**Background**

Chip-making tools draw nitrogen, dry air, argon or oxygen from a house line at a pressure that each tool sets for itself. Fitters now pipe a shut-off valve, a regulator and a gauge together at every tool. They need an integrated gas stick: all three in one ready-to-hang unit. The maker is a valve and fittings works and will build 3,000 a year.

**Goals**

- Accept supply up to 34.5 bar, where the line's relief valve opens. Inlet parts must survive a 52 bar proof test.
- Deliver any pressure up to 9 bar without flow, and shut when turned fully down.
- Pass 200 standard l/min of nitrogen from an 8 bar supply at 3 bar delivery.
- Hold the outlet within 0.4 bar when the supply changes by 10 bar.
- Show open or shut at a glance. Shut off in a quarter turn, with under 2 N·m.
- Cover the pressure range in at least four turns, with under 1 N·m, and hold the setting.
- Show delivery pressure up to 12 bar on a dial at least 45 mm across.
- Keep particles over 100 µm out of the valve.
- Let the stem seal be tightened, and the regulator's wearing parts be changed, with the unit still in its line.

**Constraints**

- Both ends take 12.7 mm tube in twin-ferrule fittings with 3/4-20 threads.
- Mounts on 41 mm strut channel with a 22.2 mm mouth, running along or across it.
- At most 230 mm long without tube nuts, 70 mm wide when mounted along the channel, and 150 mm off the channel's face. At most 1.4 kg.
- Works from -40 to 70 °C, indoors.
- Gas-wetted parts cleaned for oxygen to ASTM G93.
- One fitter assembles each unit by hand at a clean bench. Dies and moulds are limited to a few shapes that run all year.

# The design

**What the gas does to the layout**

The supply side sees 34.5 bar and the delivery side about 10, so I treat them as two vessels with the regulator's seat between them. Oxygen rules out oil and ordinary rubber in the gas. I keep to nickel-plated brass, stainless 316 and 316L, PTFE and PCTFE.

The first choice is one body or three joined units. Each joint between units needs two tube ends of 21 mm before its nuts. Two joints add 84 mm to a stick that is already 206 mm long at the spacing the controls need. That makes 290 mm against 230, with more places to leak. So one body carries everything.

The controls set the spacing. The valve stands 52.5 mm before the regulator, so the open handle's nose clears the 47 mm bonnet by 7 mm. The gauge stands 56 mm behind it, which leaves 3 mm in plan between the 45 mm knob and the 61 mm gauge cover. A 63 mm dial with the same border would be 73 mm wide, so I take the 50.8 mm one.

Milled from solid, the body needs a 42 x 49.5 x 164 mm block, which is 340 cm³ or 2.9 kg of brass, and most of it becomes chips. At 3,000 a year I hot forge it in CW617N. The axes of run, barrel, bowl and gauge port lie in one plane, so the dies part there, with 3° draft and up to 2 mm of stock. The body's most loaded wall on the inlet side is the 2 mm between the wrench flats and the M14 end threads. At proof the hoop stress is 5.2 x 14 / (2 x 2) = 18 MPa, which is low for brass. Between the hole of the valve's dowel and a foot thread only 1.2 mm is left, but round so small a hole that is 5.2 x 2 / (2 x 1.2) = 4 MPa.

**One load to seal ball and stem**

A floating ball needs two seat rings loaded through the run, plus a separate stem packing. That is two seals to adjust, and one of them only with the line open. Instead I turn the 9 mm ball and its stem in one piece and enclose the ball in two PTFE halves. The capsule is pushed into a 14 mm bore from above, and one packing bolt squeezes everything. A 2 mm dowel in the bore's floor enters the lower half and keeps the ports in line with the run. A pin through the inlet could do that only until the filter is in, and the bolt must also be tightened later, in the line. Steel rings at the ports and steel discs at the blind sides fill pockets in the PTFE and limit its creep.

PTFE shrinks in the cold. The stack is 13 mm tall and held at the sides, so 60 K takes about 0.2 mm off its height. A solid bolt would lose its load. Six disc springs, nested in twos and stacked three high, give about 1,180 N when pressed 0.6 mm, and still about 800 N after losing 0.2 mm. The halves are alike, and PTFE that creeps into the upper one's idle dowel hole can cost another 0.04 mm, or about 80 N. Gas lifts with 154 mm² x 3.45 MPa = 531 N.

The ABS handle is moulded over a brass insert. A notch in the insert runs against a lug milled on the barrel and stops the swing at 90°, so brass, which is far stiffer than the ABS round it, takes most of the stop load. The handle lies along the run when open.

**Getting 9 bar out of 34.5**

A piston regulator would be narrower, but its sliding seal sticks and needs lubricant. I choose a 0.1 mm half-hard 316L diaphragm with one pressed bead. It lies flat under the 18 mm boss of a plate and is clamped from 34 mm outward. The mean of these is 26 mm, which gives about 530 mm².

The seat bore is a compromise between flow and steadiness. At 4.2 mm with 0.3 mm lift, the 120° poppet cone opens 3.3 mm². Choked nitrogen flow is about 12 l/min per mm² per bar absolute, so 12 x 9 x 3.3 x 0.7 gives about 250 l/min. Inlet gas pushes on 13.9 mm², which leaves 517 mm² of the diaphragm, so a 10 bar change shifts the outlet by 10 x 13.9 / 517 = 0.27 bar without flow. Half the diaphragm area would double that and miss the limit.

The range spring has 4 mm wire, a 19 mm mean diameter and three active coils: 81,500 x 4⁴ / (8 x 19³ x 3) = 127 N/mm. An M8 x 0.75 screw presses it 5 mm in 6.7 turns, which gives 640 N. Take off 48 N of poppet spring and 48 N of inlet gas, and 544 N / 517 mm² holds 10.5 bar. The wire sees 643 MPa and its strength is at least 1,370 MPa. Backed off, the spring keeps about 6 N, so the poppet spring shuts the seat.

The seat is a loose PCTFE ring in a steel holder. A screwed nozzle nips it by 0.08 mm and then stops on the holder's metal rim, so the fitter's torque cannot crush it. The price is a seat thickness and a room depth each held within 0.025 mm. The nozzle's top also stops the diaphragm at full lift. Above the plate, a shoulder in the bonnet leaves 0.4 mm, so the poppet seats before the plate does.

The bonnet is turned from 316L and screws onto an M42 x 1 thread. That thread starts 1 mm above the valve barrel, which swings round it on the lathe. A 3 mm vent shows a torn diaphragm.

The adjusting screw is brass, captive by a collar. The knob is ABS over a brass insert. The insert bottoms on the bonnet at the highest setting, and a snap cap hides the lock nut.

**Pieces and mounting**

Stems, dowel, poppet, holder, nozzle, connectors and small rings are turned from bar, with flats and curved backs milled. PTFE and PCTFE pieces are turned too. Plate and spring button stay out of the gas, so they are zinc-plated mild steel. Knob, cap and handle are injection moulded, with about 1° of draft on most tall walls. Smooth brass inserts could slip in the plastic, so both have a straight knurl of 24 teeth. At 1.5 N·m these press on the knob's web with about 7 MPa, which is low for ABS.

I buy the gauge, the relief valve, the 74 µm filter disc, O-rings, disc springs, lock nut, set screw and foot screws. PTFE O-rings creep, so each has a gland it fills to 92 % and bears on the outer wall.

The Z bracket is cut from an aluminium extrusion. Its 21.8 mm square key enters the channel either way round, and four holes in a cross let its leg stand along or across the stick. A like key stands on the leg's other face. A 5/16-18 bolt comes through the channel's slotted back. In steel the bracket would weigh about 100 g more.

**Building it**

1. Press the dowel into the bore's floor. Close the capsule round the ball with the dowel holes of both halves beside the same port, and push it in with that port toward the outlet. Add glands, bushing, disc springs and packing bolt. Fit the handle.
2. Press in the filter, then fit seals and connectors.
3. Drop in poppet spring, poppet, seal, holder and seat, and screw down the nozzle.
4. Lay in seal, diaphragm, washer, plate, range spring and button, and screw on the bonnet with its screw inside.
5. Fit the gauge. Feed 12 bar, set the outlet to 9.8 bar, lock the knob against the bonnet there and snap in the cap.
6. Helium test, then fit the bracket.

**Check against the brief**

- Supply 34.5 bar, proof 52: met by calculation, 18 MPa in the body's most loaded inlet wall, where forged CW617N yields at about 140 MPa. At proof, gas lifts the packing with 800 N against 1,180 N. Each unit is still to be tested.
- 9 bar without flow: met, 9.2 bar at the knob's stop from a 34.5 bar supply, and more from a lower one. At full lift it droops to about 7 bar.
- Shut when turned down: met at nominal lengths, 6 N against 48 N. I estimate 42 N with every length at its limit. A poppet spring an eighth too weak would then leave nothing to seal with at low supply, so its load tolerance must be set before release.
- 200 l/min: about 250 calculated, to be tested.
- Within 0.4 bar: met without flow, 0.27 bar. Missed near full flow, where a falling supply needs more lift and each 0.1 mm of lift costs about 0.8 bar. Curing it takes a wider diaphragm and a longer range spring that is no stiffer than this one, both still to be sized, so I ask the buyer whether the limit must hold in flow.
- Quarter turn, visible: met. Torque: about 1 N·m at a friction of 0.1, and 1.3 N·m at 70 °C, where swollen PTFE presses the disc springs to about 1,500 N. To be tested.
- Knob: met, 0.9 x 517 / (127 x 0.75) = 4.9 turns from 0 to 9 bar. With an M8 x 1 thread only about 3.7 turns would change the pressure. Torque is about 0.6 N·m at a friction of 0.15, and the fine thread holds itself. To be tested.
- Dial: met, 50.8 mm, reading to 13.8 bar.
- Particles: met, 74 µm.
- Service in the line: met. The turning packing bolt drags on the capsule through PTFE with about 0.1 x 1,180 N x 5.3 mm = 0.6 N·m. The bore's floor resists about as much under the same load, so the dowel only has to keep the line. The handle comes off before the packing bolt can be turned, and the knob before a wrench reaches the bonnet's flats.
- Tube ends, channel and both directions: met, 12.9 mm sockets with 3/4-20 threads, and a square 21.8 mm key for the 22.2 mm mouth.
- Dies and moulds: met, one forging, one extrusion, one pressed diaphragm and three mouldings, all used in every stick. One fitter can do the steps above by hand, with a small press for dowel and filter.
- Size: met, 205.75 mm long, 61 mm wide, 129 mm off the channel.
- Mass: met by estimate, about 1.2 kg.
- Temperature: valve load holds, about 720 N at -40 °C against 531 N of gas; tightness of the PTFE seals after cold cycling is to be tested. The gauge's specification names no range yet and must ask for -40 to 70 °C.
- Oxygen cleaning: met by specification. O-rings, filter and gauge are bought clean, and the other wetted pieces are degreased to ASTM G93, inspected and bagged before assembly. A quarter turn can heat oxygen caught at the seat to 343 x 35.5^0.286 = 952 K, or 679 °C, and PCTFE ignites near 390 °C, so for oxygen the ball valve needs a fine bypass with its own valve, still to be sized, that fills the stick slowly before the ball opens. With it the stick must pass an oxygen surge test. A choke in the run fine enough to slow the gas would starve the 200 l/min.

Some weak spots remain. The regulator does not relieve, so turning it down lowers the pressure only as gas is used. Diaphragm, gauge and outlet are rated for 10.3 bar, slightly less than the spring can give, so the knob's stop is set at 9.8 bar from a 12 bar supply. At 34.5 bar the outlet is then 22.5 x 13.9 / 517 = 0.6 bar lower. A leaking seat can still put the supply's pressure on the outlet, so each stick ships with a relief valve, cleaned for oxygen and set at 10.3 bar. It passes at least 12 x 35.5 x 3.3 = 1,406 l/min, the most that the open seat lets through at full supply. It must be piped in downstream, ahead of any shut-off, and vent outdoors. The model that follows doesn't have the relief valve, the bypass, the wider diaphragm or the longer range spring. The bypass, the oxygen test, the poppet spring's load tolerance and the buyer's answer on the 0.4 bar limit hold up its release.

design.py (build123d, millimetres) builds the pieces and their assembly, and ends with product, the parts list, where each made piece names the folder of its shop programs. Its other words: bodies: what moves as one, the first standing still; joins: how the copies of a body hold; joints: a tree, each at 0 in the pose drawn; after: joints that move first; holds_by: the pair that keeps a setting, or hand, or load; stops: copies that meet at the end of a range; followers: pushed along until they touch; springs: their two ends; order: each copy with the way it comes from, and how far; show: about six seconds of the product at work; stands: false if it is held, hung or bolted down; mounted: what a wall, door or bench holds; bends: pressed aside as the other moves; yearly: how many are made in a year; spec: the ratings, loads, sizes and flows of such a product; tolerances: datums, sizes and fits that matter, by piece. Part 1 of 2:

FILE: design.py
"""Integrated gas stick: ball valve, diaphragm regulator and gauge on one forged body."""
import math

from build123d import *


# Sections of turned pieces are lists of (diameter, z). Names in _Z and _TOP are heights over the run's axis.
LENGTH = 205.75
EDGE = 0.3  # broken edges
NIP = 0.04  # the PTFE in the valve is this much fuller than its room before the packing bolt loads it
FINE, SCREW_PITCH = 1, 0.75  # pitch of the metric fine threads, and of the adjusting screw's, which is finer for more turns
O_CORD, O_DEPTH, O_WIDTH = 1.5, 1.2, 1.6  # each PTFE ring bears on its gland's outer wall and fills 92 % of it

# Body
RUN_D, BODY_END, BOSS_D, FOOT_Z = 20, 82, 21, -19
VALVE_X, GAUGE_X = -52.5, 56
FLATS_AF, FLATS_L = 18, 15
PAD_L, PAD_W, PAD_TOP = 17.5, 19, 11
BARREL_TOP = 20.5
LUG_TOP, LUG_ANGLE, LUG_BORE = 23, 25, 16.5  # stop lug
BOWL_D, BOWL_RIM_Z = 42, 11
BOWL_TOP, BOWL_THREAD_Z = 30.5, LUG_TOP + 1  # M42 x 1, clear of the barrel that swings round it on the lathe
BOWL = [(BOWL_D - 1.2, BOWL_TOP), (BOWL_D, BOWL_TOP - 0.6), (BOWL_D, BOWL_RIM_Z)]
STOCK, FORGE_DRAFT, BLEND = 2, 3, 1.2  # the stock thins with the draft
FOOT_THREAD, FOOT_PITCH, FOOT_DRILL, FOOT_SPAN = 4.83, 25.4 / 32, 4.05, 12.7  # 10-32 UNF
FOOT_TAP_L, FOOT_DRILL_L = 8.5, 9.8
NPT_D, NPT_PITCH, NPT_TAPER, NPT_L = 13.72, 25.4 / 18, 1 / 16, 10.2  # 1/4-18 NPT, ASME B1.20.1
NPT_MAJOR, NPT_MINOR, NPT_DRILL, NPT_DRILL_L, NPT_MOUTH = 13.616, 11.358, 11.1, 13, 13.8  # major and minor at the port's face
NPT_END_D = NPT_MAJOR - NPT_L * NPT_TAPER  # both threads taper 1:16, and are drawn plain at the port's small end
PORT_THREAD, PORT_TAP_L, PORT_L = 14, 13, 15
FILTER_D, FILTER_T, FILTER_GRIP, FILTER_BACK = 8.5, 1.5, 0.05, 1  # pressed in, so that no gas goes round it
INLET_D, OUTLET_D, RISER_D, RISER_X = 4.75, 6, 5, 12.5
PLUG_THREAD, BARREL_TAP_Z, BARREL_DRILL_Z = 16, 12.5, 11  # M16 x 1 of packing bolt and nozzle
RECESS_D, DIAPHRAGM_Z = 39.1, BOWL_TOP - 1  # centres diaphragm and washer
CHAMBER_D, CHAMBER_Z, NOZZLE_TAP_Z = 33, 25.5, 16
RIM_RING_D = 35
RIM_GROOVE = (RIM_RING_D + 2 * (O_CORD - O_WIDTH), RIM_RING_D + 2 * O_CORD)
WELL_D, WELL_Z, GUIDE_D, GUIDE_Z = 8, -3, 4, -8

# End connector: twin-ferrule body for 12.7 tube, 3/4-20 UNEF
TUBE_THREAD, TUBE_PITCH, TUBE_NECK = 19.05, 25.4 / 20, 17.4
TUBE_SOCKET, TUBE_DEPTH, CONE_D, CONE_ANGLE = 12.9, 12.7, 15.3, 20  # takes ASTM A269 tube of 12.83
PORT_RING_D, WAY_D, STUB_NECK, STUB_L, STUB_THREAD_SPAN = 10, 6.5, 12.7, PORT_L - 0.1, (3.7 - PORT_L, -2.7)
STUB_TIP = PORT_THREAD - FINE - 2 * O_WIDTH
HEX_AF, HEX_L, TIP = 22, 7.5, LENGTH / 2 - BODY_END
TUBE_THREAD_SPAN = (11.5, TIP - 2.3)
CONNECTOR_STUB = [(STUB_TIP - EDGE, -STUB_L), (STUB_TIP, EDGE / 2 - STUB_L), (STUB_TIP, O_DEPTH - PORT_L),
                  (STUB_NECK, O_DEPTH - PORT_L), (STUB_NECK, STUB_THREAD_SPAN[0] - 0.7),
                  *[(PORT_THREAD, z) for z in STUB_THREAD_SPAN], (STUB_NECK, STUB_THREAD_SPAN[1] + 0.7), (STUB_NECK, 0),
                  (RUN_D + 0.5, 0), (HEX_AF + 4, 1.6)]
CONNECTOR_NOSE = [(TUBE_NECK - 2 * EDGE, TIP), (TUBE_NECK, TIP - EDGE), (TUBE_NECK, TUBE_THREAD_SPAN[1] + 0.9),
                  *[(TUBE_THREAD, z) for z in TUBE_THREAD_SPAN[::-1]], (TUBE_NECK, TUBE_THREAD_SPAN[0] - 0.9),
                  (TUBE_NECK, HEX_L), (HEX_AF, HEX_L), (HEX_AF + 4, HEX_L - 0.7)]
CONNECTOR_SOCKET = [(CONE_D, TIP), (TUBE_SOCKET, TIP - (CONE_D - TUBE_SOCKET) / 2 / math.tan(math.radians(CONE_ANGLE))),
                    (TUBE_SOCKET, TIP - TUBE_DEPTH), (WAY_D, TIP - TUBE_DEPTH)]

# Ball valve, inside
BALL_D, STEM_D, STEM_FOOT_Z, STEM_TOP, STEM_FLAT, STEM_FLAT_Z = 9, 5.95, -5.2, 36, 0.8, 27.5
PACKING_D, PACKING_H, PACKING_BORE = 14, 5.5, 5.9
LEAD_D, LEAD_ANGLE = 14.8, 30  # leads the capsule into its bore
LEAD_Z = BARREL_DRILL_Z - (LEAD_D - PACKING_D) / 2 / math.tan(math.radians(LEAD_ANGLE))
GLAND_D, GLAND_BORE, GLAND_H, BUSHING_H = 13.9, 6.1, 1.5, 2
DOWEL_D, DOWEL_L, DOWEL_UP, DOWEL_AT, DOWEL_ANGLE = 2, 6, 1.5, 5.2, 45  # keeps the capsule's ports in line with the run
DOWEL_GRIP, DOWEL_PLAY, DOWEL_Z = 0.01, 0.1, DOWEL_UP - PACKING_H - DOWEL_L
SIDE_D, SIDE_AT = 7, 4.9  # rings and discs fill their pockets out to the bore, and the PTFE grips them
SIDE_POCKET, SIDE_T = SIDE_D - NIP, GLAND_D / 2 - SIDE_AT
# Three pairs of disc springs follow the PTFE as it shrinks and swells by 0.2: 1180 N at 20 °C, 810 N at -40 °C. The gas lifts with 530 N.
DISC_D, DISC_BORE, DISC_T, DISC_CONE, DISC_PAIRS = 12.5, 6.2, 0.7, 0.1, 3  # DIN 2093 A 12.5, its cone of 0.3 as loaded
DISC_Z, PAIR_H = PACKING_H + 2 * GLAND_H + BUSHING_H, 2 * DISC_T + DISC_CONE
BOLT_Z = DISC_Z + DISC_PAIRS * PAIR_H
PLUG_NOSE, BOLT_H, BOLT_AF, BOLT_HEX_H = 14.6, 11, 12, 5.8
BOLT = [(PLUG_NOSE, 0), (PLUG_THREAD, 0.7), (PLUG_THREAD, BOLT_H - BOLT_HEX_H - 0.7), (PLUG_NOSE, BOLT_H - BOLT_HEX_H), (PLUG_NOSE, BOLT_H)]

# Handle
HANDLE_Z, HANDLE_H, HUB_D, WING_AT, WING_BLEND = 21, 19, 22.5, 12, 4
NOSE_REACH, NOSE_R, NOTCH_H, SWING = 22, 3.8, 2.5, 90
TAIL_REACH, WING_WALL = 24, 2
HUB_INSERT_D, HUB_INSERT_BORE, HUB_INSERT_H = 14, 6, STEM_TOP - HANDLE_Z
SKIRT_D, SKIRT_L, SKIRT_BORE, SKIRT_BORE_L, STOP_D = 17.5, 7.5, 14.5, 6, 19.6  # the insert's skirt, whose rim meets the stop lug
HUB_INSERT = [(STOP_D, 0), (STOP_D, NOTCH_H - EDGE), (SKIRT_D, NOTCH_H - EDGE), (SKIRT_D, SKIRT_L), (HUB_INSERT_D, SKIRT_L),
              (HUB_INSERT_D, HUB_INSERT_H)]
SET_D, SET_L, SET_Z, SET_HOLE = 4, 6, 32, 4.5
DRAFT = 1
TEETH, TOOTH = 24, 0.8  # straight knurl of the brass inserts

# Regulator, inside
LIFT, TRAVEL, OVERTRAVEL = 0.3, 5, 0.4  # the plate may rise by the last, so the poppet always seats first, in a bedded seat too
HOLDER_Z, HOLDER_H, HOLDER_D, HOLDER_BORE, CUP_D = 13.5, 10, 14.9, 7.2, 11
HOLDER_RING_D, HOLDER_TIP = 12, PLUG_THREAD - FINE - 2 * O_WIDTH
SEAT_D, SEAT_T, SEAT_BORE, SEAT_PLAY, SEAT_NIP = 9, 2.54, 4.2, 0.05, 0.08  # the nozzle nips its rim, as far as the holder's top
LEDGE_AT, SEAT_WITHIN = HOLDER_H - SEAT_T + SEAT_NIP, 0.025  # the nip on this ledge keeps the inlet gas from going round the seat
SEAT_Z = HOLDER_Z + LEDGE_AT - SEAT_NIP / 2
HOLDER = [(HOLDER_TIP - EDGE, 0), (HOLDER_TIP, EDGE / 2), (HOLDER_TIP, O_DEPTH), (HOLDER_D, O_DEPTH), (HOLDER_D, 3),
          (CUP_D - 0.1, 3), (CUP_D - 0.1, HOLDER_H - EDGE), (CUP_D - 0.1 - 2 * EDGE, HOLDER_H)]
SEAT_ROOM = [(SEAT_D + EDGE, HOLDER_H), (SEAT_D, HOLDER_H - EDGE), (SEAT_D, LEDGE_AT), (HOLDER_BORE, LEDGE_AT), (HOLDER_BORE, 0)]
NOZZLE_Z = HOLDER_Z + 3.5
NOZZLE_H, CUP_H = DIAPHRAGM_Z - LIFT - NOZZLE_Z, HOLDER_Z + HOLDER_H - NOZZLE_Z
NOZZLE_AF, NOZZLE_HEX_H, NOZZLE_BORE, SLOT_W, SLOT_H = 14, DIAPHRAGM_Z - LIFT - CHAMBER_Z, 4.5, 3, 2
NOZZLE = [(PLUG_NOSE, 0), (PLUG_THREAD, 0.7), (PLUG_THREAD, NOZZLE_H - 0.7), (PLUG_NOSE, NOZZLE_H)]
POPPET_D, POPPET_AF, POPPET_HEAD_L = HOLDER_BORE - 0.1, 5.5, 9  # the corners of its square head run in the holder
PIN_D, TAIL_D, TAIL_Z = 2, GUIDE_D - 0.15, -7
POPPET_RISE = math.tan(math.radians(30)) / 2  # of its 120° cone, for each mm of diameter
POPPET_TAIL = [(TAIL_D - 1, TAIL_Z - SEAT_Z), (TAIL_D, TAIL_Z - SEAT_Z + 0.5), (TAIL_D, -POPPET_HEAD_L),
               (POPPET_D, -POPPET_HEAD_L), (POPPET_D, (SEAT_BORE - POPPET_D) * POPPET_RISE)]
POPPET_TIP = [(PIN_D - 2 * EDGE, DIAPHRAGM_Z - SEAT_Z), (PIN_D, DIAPHRAGM_Z - SEAT_Z - EDGE),
              (PIN_D, (SEAT_BORE - PIN_D) * POPPET_RISE), POPPET_TAIL[-1]]
# The diaphragm has 526 mm2 and a rate of 100 N/mm, 270 at 10.3 bar; pressure and lift stress it to 590 MPa at most.
DIAPHRAGM_D, DIAPHRAGM_T, DIAPHRAGM_STRIP = RECESS_D - 0.1, 0.1, "cold rolled half hard, ASTM A666, yield 760 MPa or more"
WAVE_GAP, WAVE_ROOT, WAVE_R, WAVE_ANGLE = 0.1, 0.5, 6, 26
PLATE_BOSS, CLAMP_D, CLAMP_R, WASHER_T = 18, 34, 0.6, 1.5  # plate and washer lie flat up to these diameters, then round off beside the wave
PLATE_Z, PLATE_H, PLATE_RIM, PLATE_D = DIAPHRAGM_Z + DIAPHRAGM_T, 3.8, 2.5, 27.3
SPIGOT_D, SPIGOT_H = 14.6, 3
SPIGOT = [(SPIGOT_D, 0), (SPIGOT_D, SPIGOT_H - 0.5), (SPIGOT_D - 1, SPIGOT_H)]
PLATE = [(PLATE_BOSS + 2 * CLAMP_R, -PLATE_H), (PLATE_BOSS + 2 * CLAMP_R, -PLATE_RIM), (PLATE_D, -PLATE_RIM), (PLATE_D, -EDGE),
         (PLATE_D - 2 * EDGE, 0), *SPIGOT]
BUTTON_D, BUTTON_H, DIMPLE_D, DIMPLE_H = 24.3, 1.5, 5.5, 1
BUTTON = [(BUTTON_D - 1, -BUTTON_H), (BUTTON_D, 0.5 - BUTTON_H), (BUTTON_D, 0), *SPIGOT]
# Pressed by the screw's whole travel it gives 640 N: against 48 N of poppet spring and 48 N of inlet gas, that is 10.6 bar, and 8.2 bar at full lift.
# Backed off it gives 6 N; ground to length, and with every piece of the stack at its limit, 42 N. So the poppet shuts.
SPRING_Z, SPRING_L, PRELOAD, GROUND_WITHIN = PLATE_Z + PLATE_H, 26.6, 0.05, 0.1
RANGE_SPRING = dict(wire=4, outer=23, active_coils=3, fitted_length=SPRING_L, free_length=SPRING_L + PRELOAD,
                    grade="SWRH62B hard drawn, 1370 to 1570 MPa")
# While this spring is free, the poppet's tail is already in its guide, and the seat in its room.
POPPET_SPRING = dict(wire=1.2, outer=6.7, active_coils=5, fitted_length=SEAT_Z - POPPET_HEAD_L - WELL_Z, free_length=17.2)
SCREW_THREAD, SCREW_NECK, COLLAR_D, COLLAR_H, POINT_D, POINT_L, SCREW_L = 8, 6.6, 12, 1.5, 5, 1.3, 21
ROOF_Z = SPRING_Z + SPRING_L + BUTTON_H - DIMPLE_H + POINT_L + COLLAR_H
SCREW_SHANK = [(SCREW_NECK, SCREW_L), (SCREW_THREAD, SCREW_L - 0.7), (SCREW_THREAD, 2.5), (SCREW_NECK, 1.8),
               (SCREW_NECK, 0), (COLLAR_D, 0), (COLLAR_D, -COLLAR_H)]
SCREW_POINT = [(POINT_D - 1.5, -COLLAR_H - POINT_L), (POINT_D, 0.5 - COLLAR_H - POINT_L), (POINT_D, -COLLAR_H), (COLLAR_D, -COLLAR_H)]
DRIVER_W, DRIVER_H = 1.5, 1.5

# Bonnet
BONNET_Z, BONNET_D, SKIRT_H, NECK_D, FLARE_H, FLARE_ANGLE = 12, 47, 22.5, 29.5, 7.5, 20
VENT_D, VENT_AT, VENT_ANGLE = 3, 28, -130
BONNET_H, SPRING_BORE, PLATE_GUIDE, NECK_AF, NECK_FLAT_H = 58, 24.5, 27.5, 24, 5.5
CLAMP_AT, BACKING_AT = PLATE_Z + WASHER_T - BONNET_Z, SPRING_Z + OVERTRAVEL - BONNET_Z
RELIEF_D, RELIEF_W, THREAD_AT = BOWL_D + 0.4, 1.5, BOWL_THREAD_Z + 0.3 - BONNET_Z
FLARE_D = NECK_D + 2 * FLARE_H * math.tan(math.radians(FLARE_ANGLE))
BONNET = [(BONNET_D - 1, 0), (BONNET_D, 0.5), (BONNET_D, SKIRT_H - 0.5), (BONNET_D - 1, SKIRT_H), (FLARE_D, SKIRT_H),
          (NECK_D, SKIRT_H + FLARE_H), (NECK_D, BONNET_H - 0.5), (NECK_D - 1, BONNET_H)]
BONNET_MOUTH = [(RELIEF_D + 0.6, 0), (RELIEF_D, 0.3), (RELIEF_D, THREAD_AT)]
BONNET_ROOM = [(PLATE_GUIDE + 2, CLAMP_AT), (PLATE_GUIDE, CLAMP_AT + 1), (PLATE_GUIDE, BACKING_AT),
               (SPRING_BORE, BACKING_AT), (SPRING_BORE, ROOF_Z - BONNET_Z)]

# Knob
KNOB_Z, KNOB_H, KNOB_D, KNOB_SKIRT, KNOB_BORE = 51, 33.5, 45, 36, 31
LOBES, LOBE_AT, LOBE_RISE, LOBE_TIP, LOBE_ROOT, KNOB_ANGLE = 6, 8.5, 6, 8.5, 13, -97
LOBE_CORE, LOBE_CORE_L = (6.5, 3.2), 20
KNOB_INSERT_Z, KNOB_INSERT_D, KNOB_INSERT_H = BONNET_Z + BONNET_H + TRAVEL, 14, 5
WEB_AT, WEB_T = KNOB_INSERT_Z - KNOB_Z + 1.8, 3
CAP_RIM, CAP_H, CAP_ROOM = 1.2, 3.2, 20  # the screw's end stays 2 under it, so the knob may be locked that much lower
PRY_W, PRY_H, PRY_DEPTH = 5, 1, 1.5  # notch under the cap's rim
HOOK_AT, HOOK_W, HOOK_T, HOOK_L, BARB, BARB_L = 13.5, 5, 1.1, KNOB_H - WEB_AT, 0.5, 1.5
NUT_AF, NUT_H = 13, 4

# Gauge, over the pad
SQUARE_AF, SQUARE_AT = 14, 5.5
SOCKET_L = 8.5  # 1/4 NPT, two turns past hand tight
CASE_D, CASE_AT, CASE_H, CASE_T = 54, 19.5, 25.5, 0.6
LANCE_AT, LANCE_W, LANCE_H, LANCE_ANGLE = 13, 8, 4, 48
COVER_D, COVER_AT, COVER_H, RIBS = 61, 38.5, 9, 96
CASE_SCREW_CIRCLE, CASE_SCREW_D, BLOWOUT_D, BLOWOUT_X = 29, 6, 15.5, -16.5
DIAL_D, DIAL_AT, TICKS, SWEEP, ZERO_ANGLE = 50.8, 40.5, 44, 270, 190

# Bracket: a square key on either side of its free leg enters the 22.2 mouth of 41 mm strut channel, along or across
BRACKET_X, BRACKET_L, BRACKET_W, BRACKET_T, BRACKET_STEP, WEB_X, BRACKET_R = -17, 76.5, 31.75, 5, 17.5, 14.5, 0.5
KEY_X, KEY_W, KEY_H = 41, 21.8, 6
KEY_THREAD, KEY_PITCH, KEY_DRILL = 7.94, 25.4 / 18, 6.6  # 5/16-18 UNC, for a bolt from behind, through the strut's slotted back
LEG_MIDDLE = -BRACKET_STEP - BRACKET_T / 2
BRACKET = [(BRACKET_X, 0), (BRACKET_X, -BRACKET_T), (WEB_X, -BRACKET_T), (WEB_X, -BRACKET_STEP - BRACKET_T),
           (BRACKET_X + BRACKET_L, -BRACKET_STEP - BRACKET_T), (BRACKET_X + BRACKET_L, -BRACKET_STEP),
           (WEB_X + BRACKET_T, -BRACKET_STEP), (WEB_X + BRACKET_T, 0)]
FOOT_HOLE, FOOT_HEAD, HEAD_ANGLE, HEAD_RIM, FOOT_SCREW_L, FOOT_KEY = 5.2, 10, 82, 0.3, 12.7, 3.175  # ASME B18.3 flat head, 10-32 x 1/2

UPWARD = (Align.CENTER, Align.CENTER, Align.MIN)
CUT = Mode.SUBTRACT


def rod(d, z0, z1, mode=Mode.ADD):
    """A cylinder about Z, from z0 up to z1."""
    with Locations((0, 0, z0)):
        Cylinder(d / 2, z1 - z0, align=UPWARD, mode=mode)


def half(section):
    """The half face between a section and the Z axis."""
    points = [(0, section[0][1]), *section, (0, section[-1][1])]
    return Face(Wire.make_polygon([(d / 2, 0, z) for d, z in points]))


def drilled(d, z0, z1):
    """Section of a hole drilled from z0 to z1, with its 118° point."""
    return [(d, z0), (d, z1), (0.02, z1 + math.copysign(0.3 * d, z1 - z0))]


def sector(radius, start, angle, z):
    """A sector about Z, at height z."""
    arc = Edge.make_circle(radius, Plane.XY.offset(z), start, start + angle)
    return Face(Wire([Edge.make_line((0, 0, z), arc @ 0), arc, Edge.make_line(arc @ 1, (0, 0, z))]))


def ring(outer, bore, height):
    with BuildPart() as part:
        rod(outer, 0, height)
        Hole(bore / 2)
    return part.part


def tapers(d, height):
    """The diameter d after that height of moulding draft."""
    return d + 2 * height * math.tan(math.radians(DRAFT))


def knurl(d, z0, z1, mode):
    """Teeth round an insert: cut from the brass, and added to the plastic that fills them."""
    with Locations((0, 0, z0)), PolarLocations(d / 2, TEETH):
        Box(TOOTH, TOOTH, z1 - z0, rotation=(0, 0, 45), align=UPWARD, mode=mode)


def make_forging():
    """The body before machining. The dies part in the plane of all its axes."""
    bowl_d, long, low, high = BOWL_D + STOCK, BODY_END + STOCK, FOOT_Z - STOCK, BOWL_TOP + STOCK
    pad_top = PAD_TOP + STOCK
    with BuildPart() as forging:
        Cylinder(RUN_D / 2, 2 * long + 2, rotation=(0, 90, 0))
        with Locations((VALVE_X, 0, 0)):
            rod(BOSS_D, low - 1, high + 1)
        cone_top = BOWL_RIM_Z * (bowl_d - BOSS_D) / (BOWL_D - BOSS_D)
        revolve(half([(BOSS_D, low - 1), (BOSS_D, 0), (bowl_d, cone_top), (bowl_d, high + 1)]), Axis.Z)
        fillet([e for e in forging.edges() if e.geom_type not in (GeomType.LINE, GeomType.CIRCLE)], BLEND)
        with BuildSketch() as pad:
            with Locations((GAUGE_X, 0)):
                flank = PAD_W / 2 * math.tan(math.radians(FORGE_DRAFT))
                Polygon((PAD_L / 2 + flank, 0), (PAD_L / 2, PAD_W / 2), (-PAD_L / 2, PAD_W / 2), (-PAD_L / 2 - flank, 0),
                        (-PAD_L / 2, -PAD_W / 2), (PAD_L / 2, -PAD_W / 2), align=None)
            fillet(pad.vertices().filter_by(lambda v: abs(v.Y) > 1), 1.5)
        extrude(amount=pad_top + 1)
        with BuildSketch():  # wrench flats
            with Locations((BODY_END, FLATS_AF / 2)):
                Polygon((-FLATS_L, 0), (FLATS_L, 0), (FLATS_L, 2), (-FLATS_L - 2, 2), align=None)
            mirror(about=Plane.XZ)
            mirror(about=Plane.YZ)
        extrude(amount=RUN_D, both=True, mode=CUT)
        with BuildSketch(Plane.XZ):  # drafted ends
            Polygon((-long, low), (long, low), (long, pad_top), (bowl_d - 10, pad_top), (bowl_d - 10, high), (10 - bowl_d, high),
                    (10 - bowl_d, LUG_TOP + STOCK), (-long, LUG_TOP + STOCK), align=None)
        extrude(amount=bowl_d / 2 + 1, both=True, taper=FORGE_DRAFT, mode=Mode.INTERSECT)
    return forging.part


def make_body():
    with BuildPart() as body:
        add(make_forging())
        with Locations((0, 0, FOOT_Z)):
            Box(2 * BODY_END, 2 * BOWL_D, BOWL_TOP - FOOT_Z, align=UPWARD, mode=Mode.INTERSECT)
        # feet
        for x in (VALVE_X, 0):
            for y in (-FOOT_SPAN / 2, FOOT_SPAN / 2):
                with Locations((x, y, FOOT_Z)):
                    add(Solid.revolve(half(drilled(FOOT_DRILL, 0, FOOT_DRILL_L)), 360, Axis.Z), mode=CUT)
                    rod(FOOT_THREAD, 0, FOOT_TAP_L, CUT)
        # valve barrel and its stop lug
        with Locations((VALVE_X, 0, 0)):
            rod(2 * BOSS_D, LUG_TOP, BOWL_TOP, CUT)
            add(Solid.extrude(sector(BOSS_D, LUG_ANGLE, 360 - LUG_ANGLE, BARREL_TOP), (0, 0, BOSS_D)), mode=CUT)
            add(Solid.revolve(half([(PACKING_D, -PACKING_H), (PACKING_D, LEAD_Z), (LEAD_D, BARREL_DRILL_Z)]), 360, Axis.Z), mode=CUT)
            rod(PLUG_THREAD - FINE, BARREL_DRILL_Z, LUG_TOP, CUT)
            rod(PLUG_THREAD, BARREL_TAP_Z, LUG_TOP, CUT)
            rod(LUG_BORE, BARREL_TOP, LUG_TOP, CUT)
            with PolarLocations(DOWEL_AT, 1, -DOWEL_ANGLE):
                rod(DOWEL_D - DOWEL_GRIP, DOWEL_Z, -PACKING_H, CUT)
        # regulator bowl
        with BuildSketch(Plane.XZ):
            Polygon(*[(d / 2, z) for d, z in BOWL], (BOWL_D / 2 + STOCK, BOWL_RIM_Z), (BOWL_D / 2 + STOCK, BOWL_TOP), align=None)
            with Locations((sum(RIM_GROOVE) / 4, DIAPHRAGM_Z)):
                Rectangle(O_WIDTH, 2 * O_DEPTH)
        revolve(axis=Axis.Z, mode=CUT)
        rod(RECESS_D, DIAPHRAGM_Z, BOWL_TOP, CUT)
        rod(CHAMBER_D, CHAMBER_Z, BOWL_TOP, CUT)
        rod(PLUG_THREAD, NOZZLE_TAP_Z, CHAMBER_Z, CUT)
        rod(PLUG_THREAD - FINE, HOLDER_Z, CHAMBER_Z, CUT)
        rod(WELL_D, WELL_Z, HOLDER_Z, CUT)
        revolve(half([(GUIDE_D + 2 * EDGE, WELL_Z), *drilled(GUIDE_D, WELL_Z - EDGE, GUIDE_Z)]), Axis.Z, mode=CUT)
        with Locations((RISER_X, 0, 0)):
            rod(RISER_D, 0, CHAMBER_Z, CUT)
        # gauge port
        with Locations((GAUGE_X, 0, PAD_TOP)):
            Box(2 * PAD_W, 2 * PAD_W, PAD_W, align=UPWARD, mode=CUT)
            port = [(NPT_MOUTH, 0), (NPT_END_D, (NPT_END_D - NPT_MOUTH) / 2), (NPT_END_D, -NPT_L), (NPT_DRILL, -NPT_L), (NPT_DRILL, -NPT_DRILL_L)]
            add(Solid.revolve(half(port), 360, Axis.Z), mode=CUT)
        # end ports and passages
        inlet, outlet = Plane((-BODY_END, 0, 0), z_dir=(1, 0, 0)), Plane((BODY_END, 0, 0), z_dir=(-1, 0, 0))
        with Locations(inlet, outlet):
            rod(PORT_THREAD, 0, PORT_TAP_L, CUT)
            rod(PORT_THREAD - FINE, 0, PORT_L, CUT)
        with Locations(inlet):
            rod(FILTER_D - FILTER_GRIP, 0, PORT_L + FILTER_T, CUT)
            rod(WAY_D, 0, PORT_L + FILTER_T + FILTER_BACK, CUT)
            rod(INLET_D, 0, BODY_END, CUT)
        with Locations(outlet):
            rod(OUTLET_D, 0, BODY_END - RISER_X + OUTLET_D / 2, CUT)
    return body.part


def make_connector():
    with BuildPart() as connector:
        revolve(half(CONNECTOR_STUB + CONNECTOR_NOSE[::-1]), Axis.Z)
        with BuildSketch():
            RegularPolygon(HEX_AF / 2, 6, major_radius=False)
        extrude(amount=TIP, both=True, mode=Mode.INTERSECT)
        revolve(half(CONNECTOR_SOCKET[:-1]), Axis.Z, mode=CUT)
        Hole(WAY_D / 2)
    return connector.part


def make_filter():
    with BuildPart() as disc:
        rod(FILTER_D, 0, FILTER_T)
    return disc.part


def make_dowel():
    with BuildPart() as dowel:
        rod(DOWEL_D, 0, DOWEL_L)
        chamfer(dowel.edges().filter_by(GeomType.CIRCLE), EDGE)
    return dowel.part


def make_ball_stem():
    with BuildPart() as stem:
        rod(STEM_D, STEM_FOOT_Z, STEM_TOP)
        chamfer(stem.edges().filter_by(GeomType.CIRCLE), EDGE)
        Sphere(BALL_D / 2, rotation=(0, 0, 90))
        Cylinder(INLET_D / 2, 2 * BALL_D, rotation=(0, 90, 0), mode=CUT)
        with Locations((0, STEM_D - STEM_FLAT, STEM_FLAT_Z)):
            Box(STEM_D, STEM_D, STEM_TOP, align=UPWARD, mode=CUT)
    return stem.part


def make_packing():
    """Half of the capsule round the ball; z = 0 is the face that meets the other half."""
    with BuildPart() as packing:
        rod(PACKING_D + NIP, 0, PACKING_H)
        Hole(PACKING_BORE / 2)
        Sphere((BALL_D - NIP) / 2, rotation=(0, 0, 45), mode=CUT)
        Cylinder(INLET_D / 2, 2 * PACKING_D, rotation=(0, 90, 0), mode=CUT)
        with PolarLocations(SIDE_AT, 4):
            Cylinder(SIDE_POCKET / 2, PACKING_D, rotation=(0, 90, 0), align=UPWARD, mode=CUT)
        with PolarLocations(DOWEL_AT, 1, DOWEL_ANGLE):  # used in the lower half only
            rod(DOWEL_D + DOWEL_PLAY, PACKING_H - DOWEL_UP - DOWEL_PLAY, PACKING_H, CUT)
    return packing.part


def make_side_disc():
    """z = 0 faces the ball; its back is curved to the barrel's bore."""
    with BuildPart() as disc:
        rod(SIDE_D, 0, SIDE_T + 1)
        with Locations((0, 0, -SIDE_AT)):
            Cylinder(SIDE_AT + SIDE_T, 2 * SIDE_D, rotation=(0, 90, 90), mode=Mode.INTERSECT)
    return disc.part


def make_side_ring():
    with BuildPart() as side_ring:
        add(make_side_disc())
        Hole(INLET_D / 2)
    return side_ring.part


def make_gland():
    return ring(GLAND_D, GLAND_BORE, GLAND_H)


def make_bushing():
    return ring(PACKING_D + NIP, PACKING_BORE, BUSHING_H)


def make_disc_spring():
    with BuildPart() as disc:
        with BuildSketch(Plane.XZ):
            Polygon((DISC_D / 2, 0), (DISC_D / 2, DISC_T), (DISC_BORE / 2, DISC_T + DISC_CONE), (DISC_BORE / 2, DISC_CONE), align=None)
        revolve(axis=Axis.Z)
    return disc.part


def waste_round(sides, af, z):
    """What is milled off a plug above z to leave its flats."""
    with BuildPart() as waste:
        with BuildSketch(Plane.XY.offset(z)):
            Circle(PLUG_THREAD)
            RegularPolygon(af / 2, sides, major_radius=False, mode=CUT)
        extrude(amount=PLUG_THREAD)
    return waste.part


def make_packing_bolt():
    with BuildPart() as bolt:
        revolve(half(BOLT), Axis.Z)
        add(waste_round(6, BOLT_AF, BOLT_H - BOLT_HEX_H), mode=CUT)
        Hole(GLAND_BORE / 2)
    return bolt.part


def wing_outline():
    """The handle in plan: flanks that run from the hub to the round nose at -Y and the tail at +Y."""
    with BuildSketch() as outline:
        Circle(HUB_D / 2)
        for way, reach in ((-1, NOSE_REACH), (1, TAIL_REACH)):
            centre = Vector(0, way * (reach - NOSE_R))
            lean = math.degrees(math.asin((HUB_D / 2 - NOSE_R) / centre.length))
            right, left = (Vector(side * way, 0).rotate(Axis.Z, side * lean) for side in (1, -1))
            Polygon(right * HUB_D / 2, centre + right * NOSE_R, centre + left * NOSE_R, left * HUB_D / 2, align=None)
            with Locations(centre):
                Circle(NOSE_R)
    return outline.face()


def notch():
    """The room in which the barrel's lug runs."""
    return Solid.extrude(sector(HUB_D, -SWING, SWING + LUG_ANGLE, 0), (0, 0, NOTCH_H))


def make_handle():
    hub_d = HUB_D - 0.5
    wing = Pos(Z=WING_AT) * wing_outline()
    with BuildPart() as handle:
        extrude(wing, HANDLE_H - WING_AT, taper=2 * DRAFT)
        fillet(handle.edges().group_by(Axis.Z)[-1], 1)
        extrude(wing, -WING_AT, taper=DRAFT)
        with BuildSketch(Plane.XZ) as under:
            Polygon((tapers(hub_d, -WING_AT) / 2, 0), (2 * TAIL_REACH, 0), (2 * TAIL_REACH, WING_AT), (hub_d / 2, WING_AT), align=None)
            fillet(under.vertices().group_by(Axis.Y)[-1].sort_by(Axis.X)[0], WING_BLEND)
        revolve(axis=Axis.Z, mode=CUT)
        revolve(half(HUB_INSERT), Axis.Z, mode=CUT)
        knurl(HUB_INSERT_D, SKIRT_L + 1, HUB_INSERT_H, Mode.ADD)
        add(notch(), mode=CUT)
        with BuildSketch(Plane.XY.offset(HANDLE_H)) as cores:
            add(wing_outline())
            offset(amount=-WING_WALL - 0.4)
            Rectangle(HUB_D, HUB_INSERT_D + 2 * WING_WALL, mode=CUT)
            fillet(cores.vertices().filter_by(lambda v: abs(v.Y) < HUB_D / 2), 1)
        extrude(amount=WING_AT + WING_WALL - HANDLE_H, taper=DRAFT, mode=CUT)
        with Locations(Plane((0, 0, SET_Z - HANDLE_Z), z_dir=(-1, 0, 0))):
            rod(SET_HOLE, 0, HUB_D, CUT)
    return handle.part


def make_handle_insert():
    with BuildPart() as insert:
        revolve(half(HUB_INSERT), Axis.Z)
        Hole(HUB_INSERT_BORE / 2)
        knurl(HUB_INSERT_D, SKIRT_L + 1, HUB_INSERT_H, CUT)
        rod(SKIRT_BORE, 0, SKIRT_BORE_L, CUT)
        add(notch(), mode=CUT)
        with Locations(Plane((0, 0, SET_Z - HANDLE_Z), z_dir=(-1, 0, 0))):
            rod(SET_D, 0, HUB_INSERT_D, CUT)
    return insert.part


def make_set_screw():
    with BuildPart() as screw:
        rod(SET_D, -SET_L, 0)
        with BuildSketch():
            RegularPolygon(1, 6, major_radius=False)
        extrude(amount=-2.5, mode=CUT)
    return screw.part


def make_poppet():
    """z = 0 is the circle where its cone meets the seat."""
    with BuildPart() as poppet:
        revolve(half(POPPET_TAIL[:-1] + POPPET_TIP[::-1]), Axis.Z)
        add(waste_round(4, POPPET_AF, -POPPET_HEAD_L), mode=CUT)
    return poppet.part


def make_seat_holder():
    with BuildPart() as holder:
        revolve(half(HOLDER), Axis.Z)
        revolve(half(SEAT_ROOM), Axis.Z, mode=CUT)
    return holder.part


def make_seat():
    return ring(SEAT_D - SEAT_PLAY, SEAT_BORE, SEAT_T)


def make_nozzle():
    """Clamps seat and holder. Its top stops the diaphragm, and the slot lets the gas out under it."""
    with BuildPart() as nozzle:
        revolve(half(NOZZLE), Axis.Z)
        add(waste_round(6, NOZZLE_AF, NOZZLE_H - NOZZLE_HEX_H), mode=CUT)
        rod(CUP_D, 0, CUP_H, CUT)
        Hole(NOZZLE_BORE / 2)
        with Locations((0, 0, NOZZLE_H - SLOT_H)):
            Box(SLOT_W, 2 * PLUG_THREAD, SLOT_H, align=UPWARD, mode=CUT)
    return nozzle.part


def make_o_ring(bore):
    with BuildPart() as seal:
        Torus((bore + O_CORD) / 2, O_CORD / 2)
    return seal.part


def wave_form(bottom, top, diameter):
    """A disc between the diaphragm's waved underside, raised by bottom, and the same raised by top."""
    inner, outer = PLATE_BOSS / 2 + WAVE_GAP, CLAMP_D / 2 - WAVE_GAP
    with BuildPart() as form:
        with BuildSketch(Plane.XZ):
            with BuildLine():
                for z in (bottom, top):
                    crown = []
                    for end, foot, way in ((0, inner, 1), (diameter / 2, outer, -1)):
                        Line((end, z), (foot, z))
                        root = JernArc((foot, z), (way, 0), WAVE_ROOT, way * WAVE_ANGLE)
                        crown.append(JernArc(root @ 1, root % 1, WAVE_R, -way * WAVE_ANGLE) @ 1)
                    Line(*crown)
                for r in (0, diameter / 2):
                    Line((r, bottom), (r, top))
            make_face()
        revolve(axis=Axis.Z)
    return form.part


def make_diaphragm():
    return wave_form(0, DIAPHRAGM_T, DIAPHRAGM_D)


def make_diaphragm_washer():
    with BuildPart() as washer:
        add(ring(DIAPHRAGM_D, CLAMP_D - 2 * CLAMP_R, WASHER_T))
        fillet(washer.edges().group_by(Axis.Z)[0].sort_by(SortBy.RADIUS)[0], CLAMP_R)
    return washer.part


def make_diaphragm_plate():
    with BuildPart() as plate:
        revolve(half(PLATE), Axis.Z)
        fillet(plate.edges().filter_by(GeomType.CIRCLE).sort_by(Axis.Z)[0], CLAMP_R)
    return plate.part


def make_spring_button():
    with BuildPart() as button:
        revolve(half(BUTTON), Axis.Z)
        rod(DIMPLE_D, -BUTTON_H, DIMPLE_H - BUTTON_H, CUT)
    return button.part


def coil(spring):
    # the room that it takes: its ends are closed and ground
    return ring(spring["outer"], spring["outer"] - 2 * spring["wire"], spring["fitted_length"])


def make_range_spring():
    return coil(RANGE_SPRING)


def make_poppet_spring():
    return coil(POPPET_SPRING)


def vent_plane():
    """On the bonnet's flare at the vent, with Z pointing in."""
    radius = NECK_D / 2 + (SKIRT_H + FLARE_H - VENT_AT) * math.tan(math.radians(FLARE_ANGLE))
    return Plane(Rot(Z=VENT_ANGLE) * Pos(radius, 0, VENT_AT) * Rot(Y=-90 - FLARE_ANGLE))


def make_bonnet():
    with BuildPart() as bonnet:
        revolve(half(BONNET), Axis.Z)
        revolve(half([*BONNET_MOUTH, (BOWL_D, THREAD_AT + 0.2), (BOWL_D, CLAMP_AT), *BONNET_ROOM]), Axis.Z, mode=CUT)
        rod(RELIEF_D, CLAMP_AT - RELIEF_W, CLAMP_AT, CUT)
        Hole(SCREW_THREAD / 2)
        with Locations((0, 0, BONNET_H - NECK_FLAT_H)), PolarLocations(NECK_AF, 2):
            Box(NECK_AF, NECK_D, NECK_FLAT_H, align=UPWARD, mode=CUT)
        with Locations(vent_plane()):
            rod(VENT_D, -1, 7, CUT)
    return bonnet.part


def make_adjusting_screw():
    """z = 0 is the top of the collar that keeps it in the bonnet."""
    with BuildPart() as screw:
        revolve(half(SCREW_POINT[:-1] + SCREW_SHANK[::-1]), Axis.Z)
        with Locations((0, 0, SCREW_L - DRIVER_H)):
            Box(2 * SCREW_THREAD, DRIVER_W, DRIVER_H, align=UPWARD, mode=CUT)
    return screw.part


def grip_outline():
    """The knob in plan, where it meets its cap."""
    reach = (KNOB_D - KNOB_SKIRT) / 2 + 1
    with BuildSketch() as grip:
        with PolarLocations(KNOB_SKIRT / 2 - 1, LOBES):
            Polygon((0, -LOBE_ROOT / 2), (reach, -LOBE_TIP / 2), (reach, LOBE_TIP / 2), (0, LOBE_ROOT / 2), align=None)
        Circle(KNOB_D / 2, mode=Mode.INTERSECT)
        Circle(tapers(KNOB_SKIRT, KNOB_H - LOBE_AT) / 2 + 0.2)
        fillet(grip.vertices().filter_by(lambda v: math.hypot(v.X, v.Y) < KNOB_SKIRT / 2 + 1), 4)
        fillet(grip.vertices().filter_by(lambda v: math.hypot(v.X, v.Y) > KNOB_D / 2 - 0.1), 1.2)
    return grip.face()


def pry_notch():
    """Beside one hook, in the lobe's rim."""
    with BuildPart() as room:
        with BuildSketch(Plane.XY.offset(KNOB_H)):
            with Locations((-KNOB_D / 2, 0)):
                Rectangle(2 * PRY_DEPTH, PRY_W)
        extrude(amount=-PRY_H, taper=5 * DRAFT)
    return room.part


def make_knob():
    grip, web_top = Pos(Z=KNOB_H) * grip_outline(), WEB_AT + WEB_T
    with BuildPart() as knob:
        extrude(grip, LOBE_AT - KNOB_H, taper=DRAFT)
        revolve(half([(KNOB_SKIRT, LOBE_AT), (KNOB_D + 1, LOBE_AT + LOBE_RISE), (KNOB_D + 1, KNOB_H)]), Axis.Z, mode=Mode.INTERSECT)
        revolve(half([(tapers(KNOB_SKIRT, -LOBE_AT), 0), (KNOB_SKIRT, LOBE_AT)]), Axis.Z)
        fillet(knob.edges().sort_by(Axis.Z)[0], 1.8)
        revolve(half([(KNOB_BORE, 0), (tapers(KNOB_BORE, -WEB_AT), WEB_AT)]), Axis.Z, mode=CUT)
        revolve(half([(tapers(KNOB_BORE, web_top - KNOB_H), web_top), (KNOB_BORE, KNOB_H)]), Axis.Z, mode=CUT)
        fillet(knob.edges().filter_by_position(Axis.Z, WEB_AT, web_top).filter_by(GeomType.CIRCLE), 0.8)
        Hole(KNOB_INSERT_D / 2)
        knurl(KNOB_INSERT_D, WEB_AT + 0.5, web_top, Mode.ADD)
        with BuildSketch(Plane.XY.offset(KNOB_H)):
            with PolarLocations((KNOB_BORE + KNOB_D) / 4 - 0.2, LOBES):
                SlotOverall(*LOBE_CORE, rotation=90)
        extrude(amount=-LOBE_CORE_L, taper=DRAFT, mode=CUT)
        with BuildSketch(Plane.XY.offset(WEB_AT)):  # windows for the cap's hooks
            with PolarLocations(HOOK_AT, 2):
                Rectangle(HOOK_T + 2 * BARB, HOOK_W + 0.1, align=(Align.MAX, Align.CENTER))
        extrude(amount=WEB_T, mode=CUT)
        add(pry_notch(), mode=CUT)
    return knob.part


def make_knob_insert():
    with BuildPart() as insert:
        add(ring(KNOB_INSERT_D, SCREW_THREAD, KNOB_INSERT_H))
        knurl(KNOB_INSERT_D, KNOB_Z + WEB_AT + 0.5 - KNOB_INSERT_Z, KNOB_INSERT_H, CUT)
    return insert.part


def make_lock_nut():
    with BuildPart() as nut:
        with BuildSketch():
            RegularPolygon(NUT_AF / 2, 6, major_radius=False)
        extrude(amount=NUT_H)
        Hole(SCREW_THREAD / 2)
    return nut.part


def make_knob_cap():
    grip = grip_outline()
    with BuildPart() as cap:
        extrude(grip, CAP_H)
        revolve(half([(KNOB_D + 1, 0), (KNOB_D + 1, CAP_RIM), (CAP_ROOM + 2, CAP_H)]), Axis.Z, mode=Mode.INTERSECT)
        revolve(half([(CAP_ROOM, 0), (CAP_ROOM - 2, CAP_H - CAP_RIM - 0.2)]), Axis.Z, mode=CUT)
        with BuildSketch():
            with PolarLocations(HOOK_AT, 2):
                Rectangle(HOOK_T, HOOK_W, align=(Align.MAX, Align.CENTER))
        extrude(amount=-HOOK_L - BARB_L, taper=0.6 * DRAFT)
        with BuildSketch(Plane.XZ):
            with Locations((HOOK_AT, -HOOK_L)):
                Polygon((-0.5, 0), (-0.5, -BARB_L), (-0.1, -BARB_L), (BARB, -BARB), (0, 0), align=None)  # a back at 45° lets it be prised off
            mirror(about=Plane.YZ)
        extrude(amount=HOOK_W / 2 - 0.2, both=True)
    return cap.part


def make_gauge_socket():
    with BuildPart() as socket:
        with BuildSketch(Plane.XY.offset(SQUARE_AT)):
            Rectangle(SQUARE_AF, SQUARE_AF)
        extrude(amount=CASE_AT + CASE_T - SQUARE_AT)
        revolve(half([(SQUARE_AF, SQUARE_AT), (SQUARE_AF + 4.5, SQUARE_AT + 1), (SQUARE_AF + 4.5, DIAL_AT)]), Axis.Z, mode=Mode.INTERSECT)
        revolve(half([(NPT_END_D, -SOCKET_L), (NPT_END_D, 0), (NPT_D, 1), (NPT_D, SQUARE_AT)]), Axis.Z)  # sealed with PTFE tape
        rod(CASE_SCREW_CIRCLE / 2 + 10, CASE_AT + CASE_T, CASE_AT + 4)  # with the post, for Bourdon tube and movement
        rod(SQUARE_AF, CASE_AT + 4, DIAL_AT)
        rod(3, -SOCKET_L, CASE_AT, CUT)
    return socket.part


def make_gauge_case():
    with BuildPart() as case:
        rod(CASE_D, 0, CASE_H)
        fillet(case.edges().sort_by(Axis.Z)[0], 2.5)
        offset(amount=-CASE_T, openings=case.faces().sort_by(Axis.Z)[-1])
        with Locations((2, 0, 0)):
            Box(SQUARE_AF + 6, SQUARE_AF + 0.4, 4 * CASE_T, mode=CUT)
        with Locations((0, 0, LANCE_AT)), PolarLocations(CASE_D / 2, 4, LANCE_ANGLE):  # lances under the dial
            Box(1.5 * CASE_T, LANCE_W, LANCE_H, mode=CUT)
    return case.part


def make_gauge_cover():
    with BuildPart() as cover:
        rod(COVER_D, 0, COVER_H)
        fillet(cover.edges().sort_by(Axis.Z)[-1], 2)
        with PolarLocations(COVER_D / 2, RIBS):
            Box(0.8, 0.8, COVER_H - 2.5, rotation=(0, 0, 45), align=UPWARD, mode=CUT)
        rod(CASE_D, 0, CASE_AT + CASE_H - COVER_AT, CUT)
    return cover.part


def make_gauge_plug():
    with BuildPart() as plug:
        rod(BLOWOUT_D, -1.2, 0)
        fillet(plug.edges().sort_by(Axis.Z)[0], 0.8)
    return plug.part


def make_gauge_screw():
    with BuildPart() as head:
        rod(CASE_SCREW_D, -2.2, 0)
        fillet(head.edges().sort_by(Axis.Z)[0], 1.2)
        with Locations((0, 0, -2.2)):
            Box(2 * CASE_SCREW_D, 0.9, 2, mode=CUT)
    return head.part


def make_gauge_dial():
    """30 inHg to 200 psig, a tick every 5 psi."""
    with BuildPart() as dial:
        add(ring(DIAL_D, 2, 0.6))
        with BuildSketch(Plane.XY.offset(0.6)):
            for k in range(TICKS):
                with PolarLocations(DIAL_D / 2 - 1.5, 1, ZERO_ANGLE + (3 - k) * SWEEP / (TICKS - 1)):
                    Rectangle(2.5 if (k - 3) % 4 else 5, 0.5, align=(Align.MAX, Align.CENTER))
        extrude(amount=-0.25, mode=CUT)
    return dial.part


def make_gauge_pointer():
    with BuildPart() as pointer:
        rod(1.9, 0, 1.5)
        with BuildSketch(Plane.XY.offset(1.5)):
            Polygon((-8, -1.5), (DIAL_D / 2 - 4, -0.2), (DIAL_D / 2 - 4, 0.2), (-8, 1.5), align=None)
            Circle(2.5)
        extrude(amount=0.5)
    return pointer.part


def make_bracket():
    """z = 0 lies on the regulator's foot. The second pair of holes turns the stick across the strut."""
    with BuildPart() as bracket:
        with BuildSketch(Plane.XZ) as section:
            Polygon(*BRACKET, align=None)
            with Locations((KEY_X, LEG_MIDDLE)):
                Rectangle(KEY_W, BRACKET_T + 2 * KEY_H)
            fillet(section.vertices(), BRACKET_R)
        extrude(amount=BRACKET_W / 2, both=True)
        with Locations((KEY_X, 0, LEG_MIDDLE)):
            with GridLocations(1, BRACKET_W + KEY_W, 1, 2), Locations(*[(0, 0, side * (BRACKET_T / 2 + KEY_H)) for side in (1, -1)]):
                Box(KEY_W + 2, BRACKET_W, 2 * KEY_H, mode=CUT)
            Hole(KEY_THREAD / 2)
        with Locations(Plane((0, 0, -BRACKET_T), z_dir=(0, 0, -1))), PolarLocations(FOOT_SPAN / 2, 4):
            CounterSinkHole(FOOT_HOLE / 2, FOOT_HEAD / 2, BRACKET_T, HEAD_ANGLE)
    return bracket.part


def make_foot_screw():
    """z = 0 is the large end of the head's cone."""
    cone = (FOOT_HEAD - FOOT_THREAD) / 2 / math.tan(math.radians(HEAD_ANGLE / 2))
    with BuildPart() as screw:
        revolve(half([(FOOT_THREAD, HEAD_RIM - FOOT_SCREW_L), (FOOT_THREAD, -cone), (FOOT_HEAD, 0), (FOOT_HEAD, HEAD_RIM)]), Axis.Z)
        with BuildSketch(Plane.XY.offset(HEAD_RIM)):
            RegularPolygon(FOOT_KEY / 2, 6, major_radius=False)
        extrude(amount=-2, mode=CUT)
    return screw.part


AXIS_HEIGHT = COVER_D / 2
UP, DOWN, LEFT, RIGHT = [0, 1, 0], [0, -1, 0], [-1, 0, 0], [1, 0, 0]
FLIP = Rot(X=180)


def at(x, z, y=0):
    return Location((0, 0, AXIS_HEIGHT), (-90, 0, 0)) * Pos(x, y, z)


def point(x, z):
    return [x, z, AXIS_HEIGHT]

if __name__ == "__main__":
    connector, seal, packing, gland = make_connector(), make_o_ring(PORT_RING_D), make_packing(), make_gland()
    side_ring, side_disc, gauge_screw = make_side_ring(), make_side_disc(), make_gauge_screw()
    foot_screw, disc_spring = make_foot_screw(), make_disc_spring()
    ends = [at(0, 0) * Rot(Y=turn) for turn in (-90, 90)]
    pairs = [at(VALVE_X, DISC_Z + (k + k % 2) * PAIR_H) * Rot(X=180 * k) for k in range(DISC_PAIRS)]
    case = at(GAUGE_X, PAD_TOP + CASE_AT)
    assembly = Compound(children=[
        at(0, 0) * make_body(),  # Body-1
        *[end * Pos(Z=BODY_END) * Rot(Z=turn) * connector for end, turn in zip(ends, (7, -15))],  # Connector
        *[end * Pos(Z=BODY_END - PORT_L + O_DEPTH / 2) * seal for end in ends],  # Port O-ring
        ends[0] * Pos(Z=BODY_END - PORT_L - FILTER_T) * make_filter(),  # Filter-1
        at(VALVE_X, 0) * Rot(Z=-DOWEL_ANGLE) * Pos(DOWEL_AT, 0, DOWEL_Z) * make_dowel(),  # Dowel-1
        at(VALVE_X, 0) * Rot(Z=SWING) * make_ball_stem(),  # Ball stem-1
        *[at(VALVE_X, 0) * Rot(X=turn) * packing for turn in (180, 0)],  # Packing
        *[at(VALVE_X, 0) * Rot(Z=turn) * Rot(Y=90) * Pos(Z=SIDE_AT) * side_ring for turn in (180, 0)],  # Side ring
        *[at(VALVE_X, 0) * Rot(Z=turn) * Rot(Y=90) * Pos(Z=SIDE_AT) * side_disc for turn in (90, -90)],  # Side disc
        *[at(VALVE_X, z) * gland for z in (PACKING_H, DISC_Z - GLAND_H)],  # Gland
        at(VALVE_X, PACKING_H + GLAND_H) * make_bushing(),  # Bushing-1
        *[pair * Pos(Z=z) * disc_spring for k, pair in enumerate(pairs) for z in (0, DISC_T)[::(-1) ** k]],  # Disc spring
        at(VALVE_X, BOLT_Z) * make_packing_bolt(),  # Packing bolt-1
        at(VALVE_X, HANDLE_Z) * make_handle(),  # Handle-1
        at(VALVE_X, HANDLE_Z) * make_handle_insert(),  # Handle insert-1
        at(VALVE_X - STEM_D / 2 + STEM_FLAT - SET_L, SET_Z) * Rot(Y=-90) * make_set_screw(),  # Set screw-1
        at(0, WELL_Z) * make_poppet_spring(),  # Poppet spring-1
        at(0, SEAT_Z) * make_poppet(),  # Poppet-1
        at(0, HOLDER_Z + O_DEPTH / 2) * make_o_ring(HOLDER_RING_D),  # Holder O-ring-1
        at(0, HOLDER_Z) * make_seat_holder(),  # Seat holder-1
        at(0, SEAT_Z) * make_seat(),  # Seat-1
        at(0, NOZZLE_Z) * Rot(Z=90) * make_nozzle(),  # Nozzle-1
        at(0, DIAPHRAGM_Z - O_DEPTH / 2) * make_o_ring(RIM_RING_D),  # Diaphragm O-ring-1
        at(0, DIAPHRAGM_Z) * make_diaphragm(),  # Diaphragm-1
        at(0, PLATE_Z) * make_diaphragm_washer(),  # Diaphragm washer-1
        at(0, SPRING_Z) * make_diaphragm_plate(),  # Diaphragm plate-1
        at(0, SPRING_Z) * make_range_spring(),  # Range spring-1
        at(0, SPRING_Z + SPRING_L) * FLIP * make_spring_button(),  # Spring button-1
        at(0, BONNET_Z) * make_bonnet(),  # Bonnet-1
        at(0, ROOF_Z) * make_adjusting_screw(),  # Adjusting screw-1
        at(0, KNOB_Z) * Rot(Z=KNOB_ANGLE) * make_knob(),  # Knob-1
        at(0, KNOB_INSERT_Z) * Rot(Z=KNOB_ANGLE) * make_knob_insert(),  # Knob insert-1
        at(0, KNOB_INSERT_Z + KNOB_INSERT_H) * make_lock_nut(),  # Lock nut-1
        at(0, KNOB_Z + KNOB_H) * Rot(Z=KNOB_ANGLE) * make_knob_cap(),  # Knob cap-1
        at(GAUGE_X, PAD_TOP) * make_gauge_socket(),  # Gauge socket-1
        case * make_gauge_case(),  # Gauge case-1
        case * Pos(X=BLOWOUT_X) * make_gauge_plug(),  # Gauge plug-1
        *[case * place * gauge_screw for place in PolarLocations(CASE_SCREW_CIRCLE / 2, 3)],  # Gauge screw
        at(GAUGE_X, PAD_TOP + DIAL_AT) * make_gauge_dial(),  # Gauge dial-1
        at(GAUGE_X, PAD_TOP + DIAL_AT) * Rot(Z=ZERO_ANGLE) * make_gauge_pointer(),  # Gauge pointer-1
        at(GAUGE_X, PAD_TOP + COVER_AT) * make_gauge_cover(),  # Gauge cover-1
        at(0, FOOT_Z) * make_bracket(),  # Bracket-1
        *[at(0, FOOT_Z - BRACKET_T, y) * FLIP * foot_screw for y in (-FOOT_SPAN / 2, FOOT_SPAN / 2)],  # Foot screw
    ])


def thread(male, d, pitch, z0, z1, x=0):
    return {"male": male, "d": d, "pitch": pitch, "from": [x, 0, z0], "to": [x, 0, z1]}


def made(folder, material, finish, **more):
    return {"folder": folder, "material": material, "finish": finish, **more}


def wetted(folder, material, finish, **more):
    return made(folder, material, finish, cleaned=OXYGEN_CLEAN, **more)


def gauge(material, finish, **more):
    return {"bought": "pressure gauge 2 in, 30 inHg to 200 psig, centre back 1/4 NPT, oxygen clean", "material": material, "finish": finish, **more}


def o_ring(bore):
    return {"bought": f"ORING {bore}x{O_CORD}", "material": "PTFE", "cleaned": OXYGEN_CLEAN, "finish": WHITE}


def put(*copies, way=UP, travel=40):
    return {"put": list(copies), "from": way, "travel": travel}


STAINLESS, STAINLESS_L, BRASS = "stainless steel 316", "stainless steel 316L", "brass C360"
ALUMINIUM, BLUE, BLACK, WHITE = "aluminium 6063-T6", "#0a86d8 anodised aluminium", "black plastic", "white plastic"
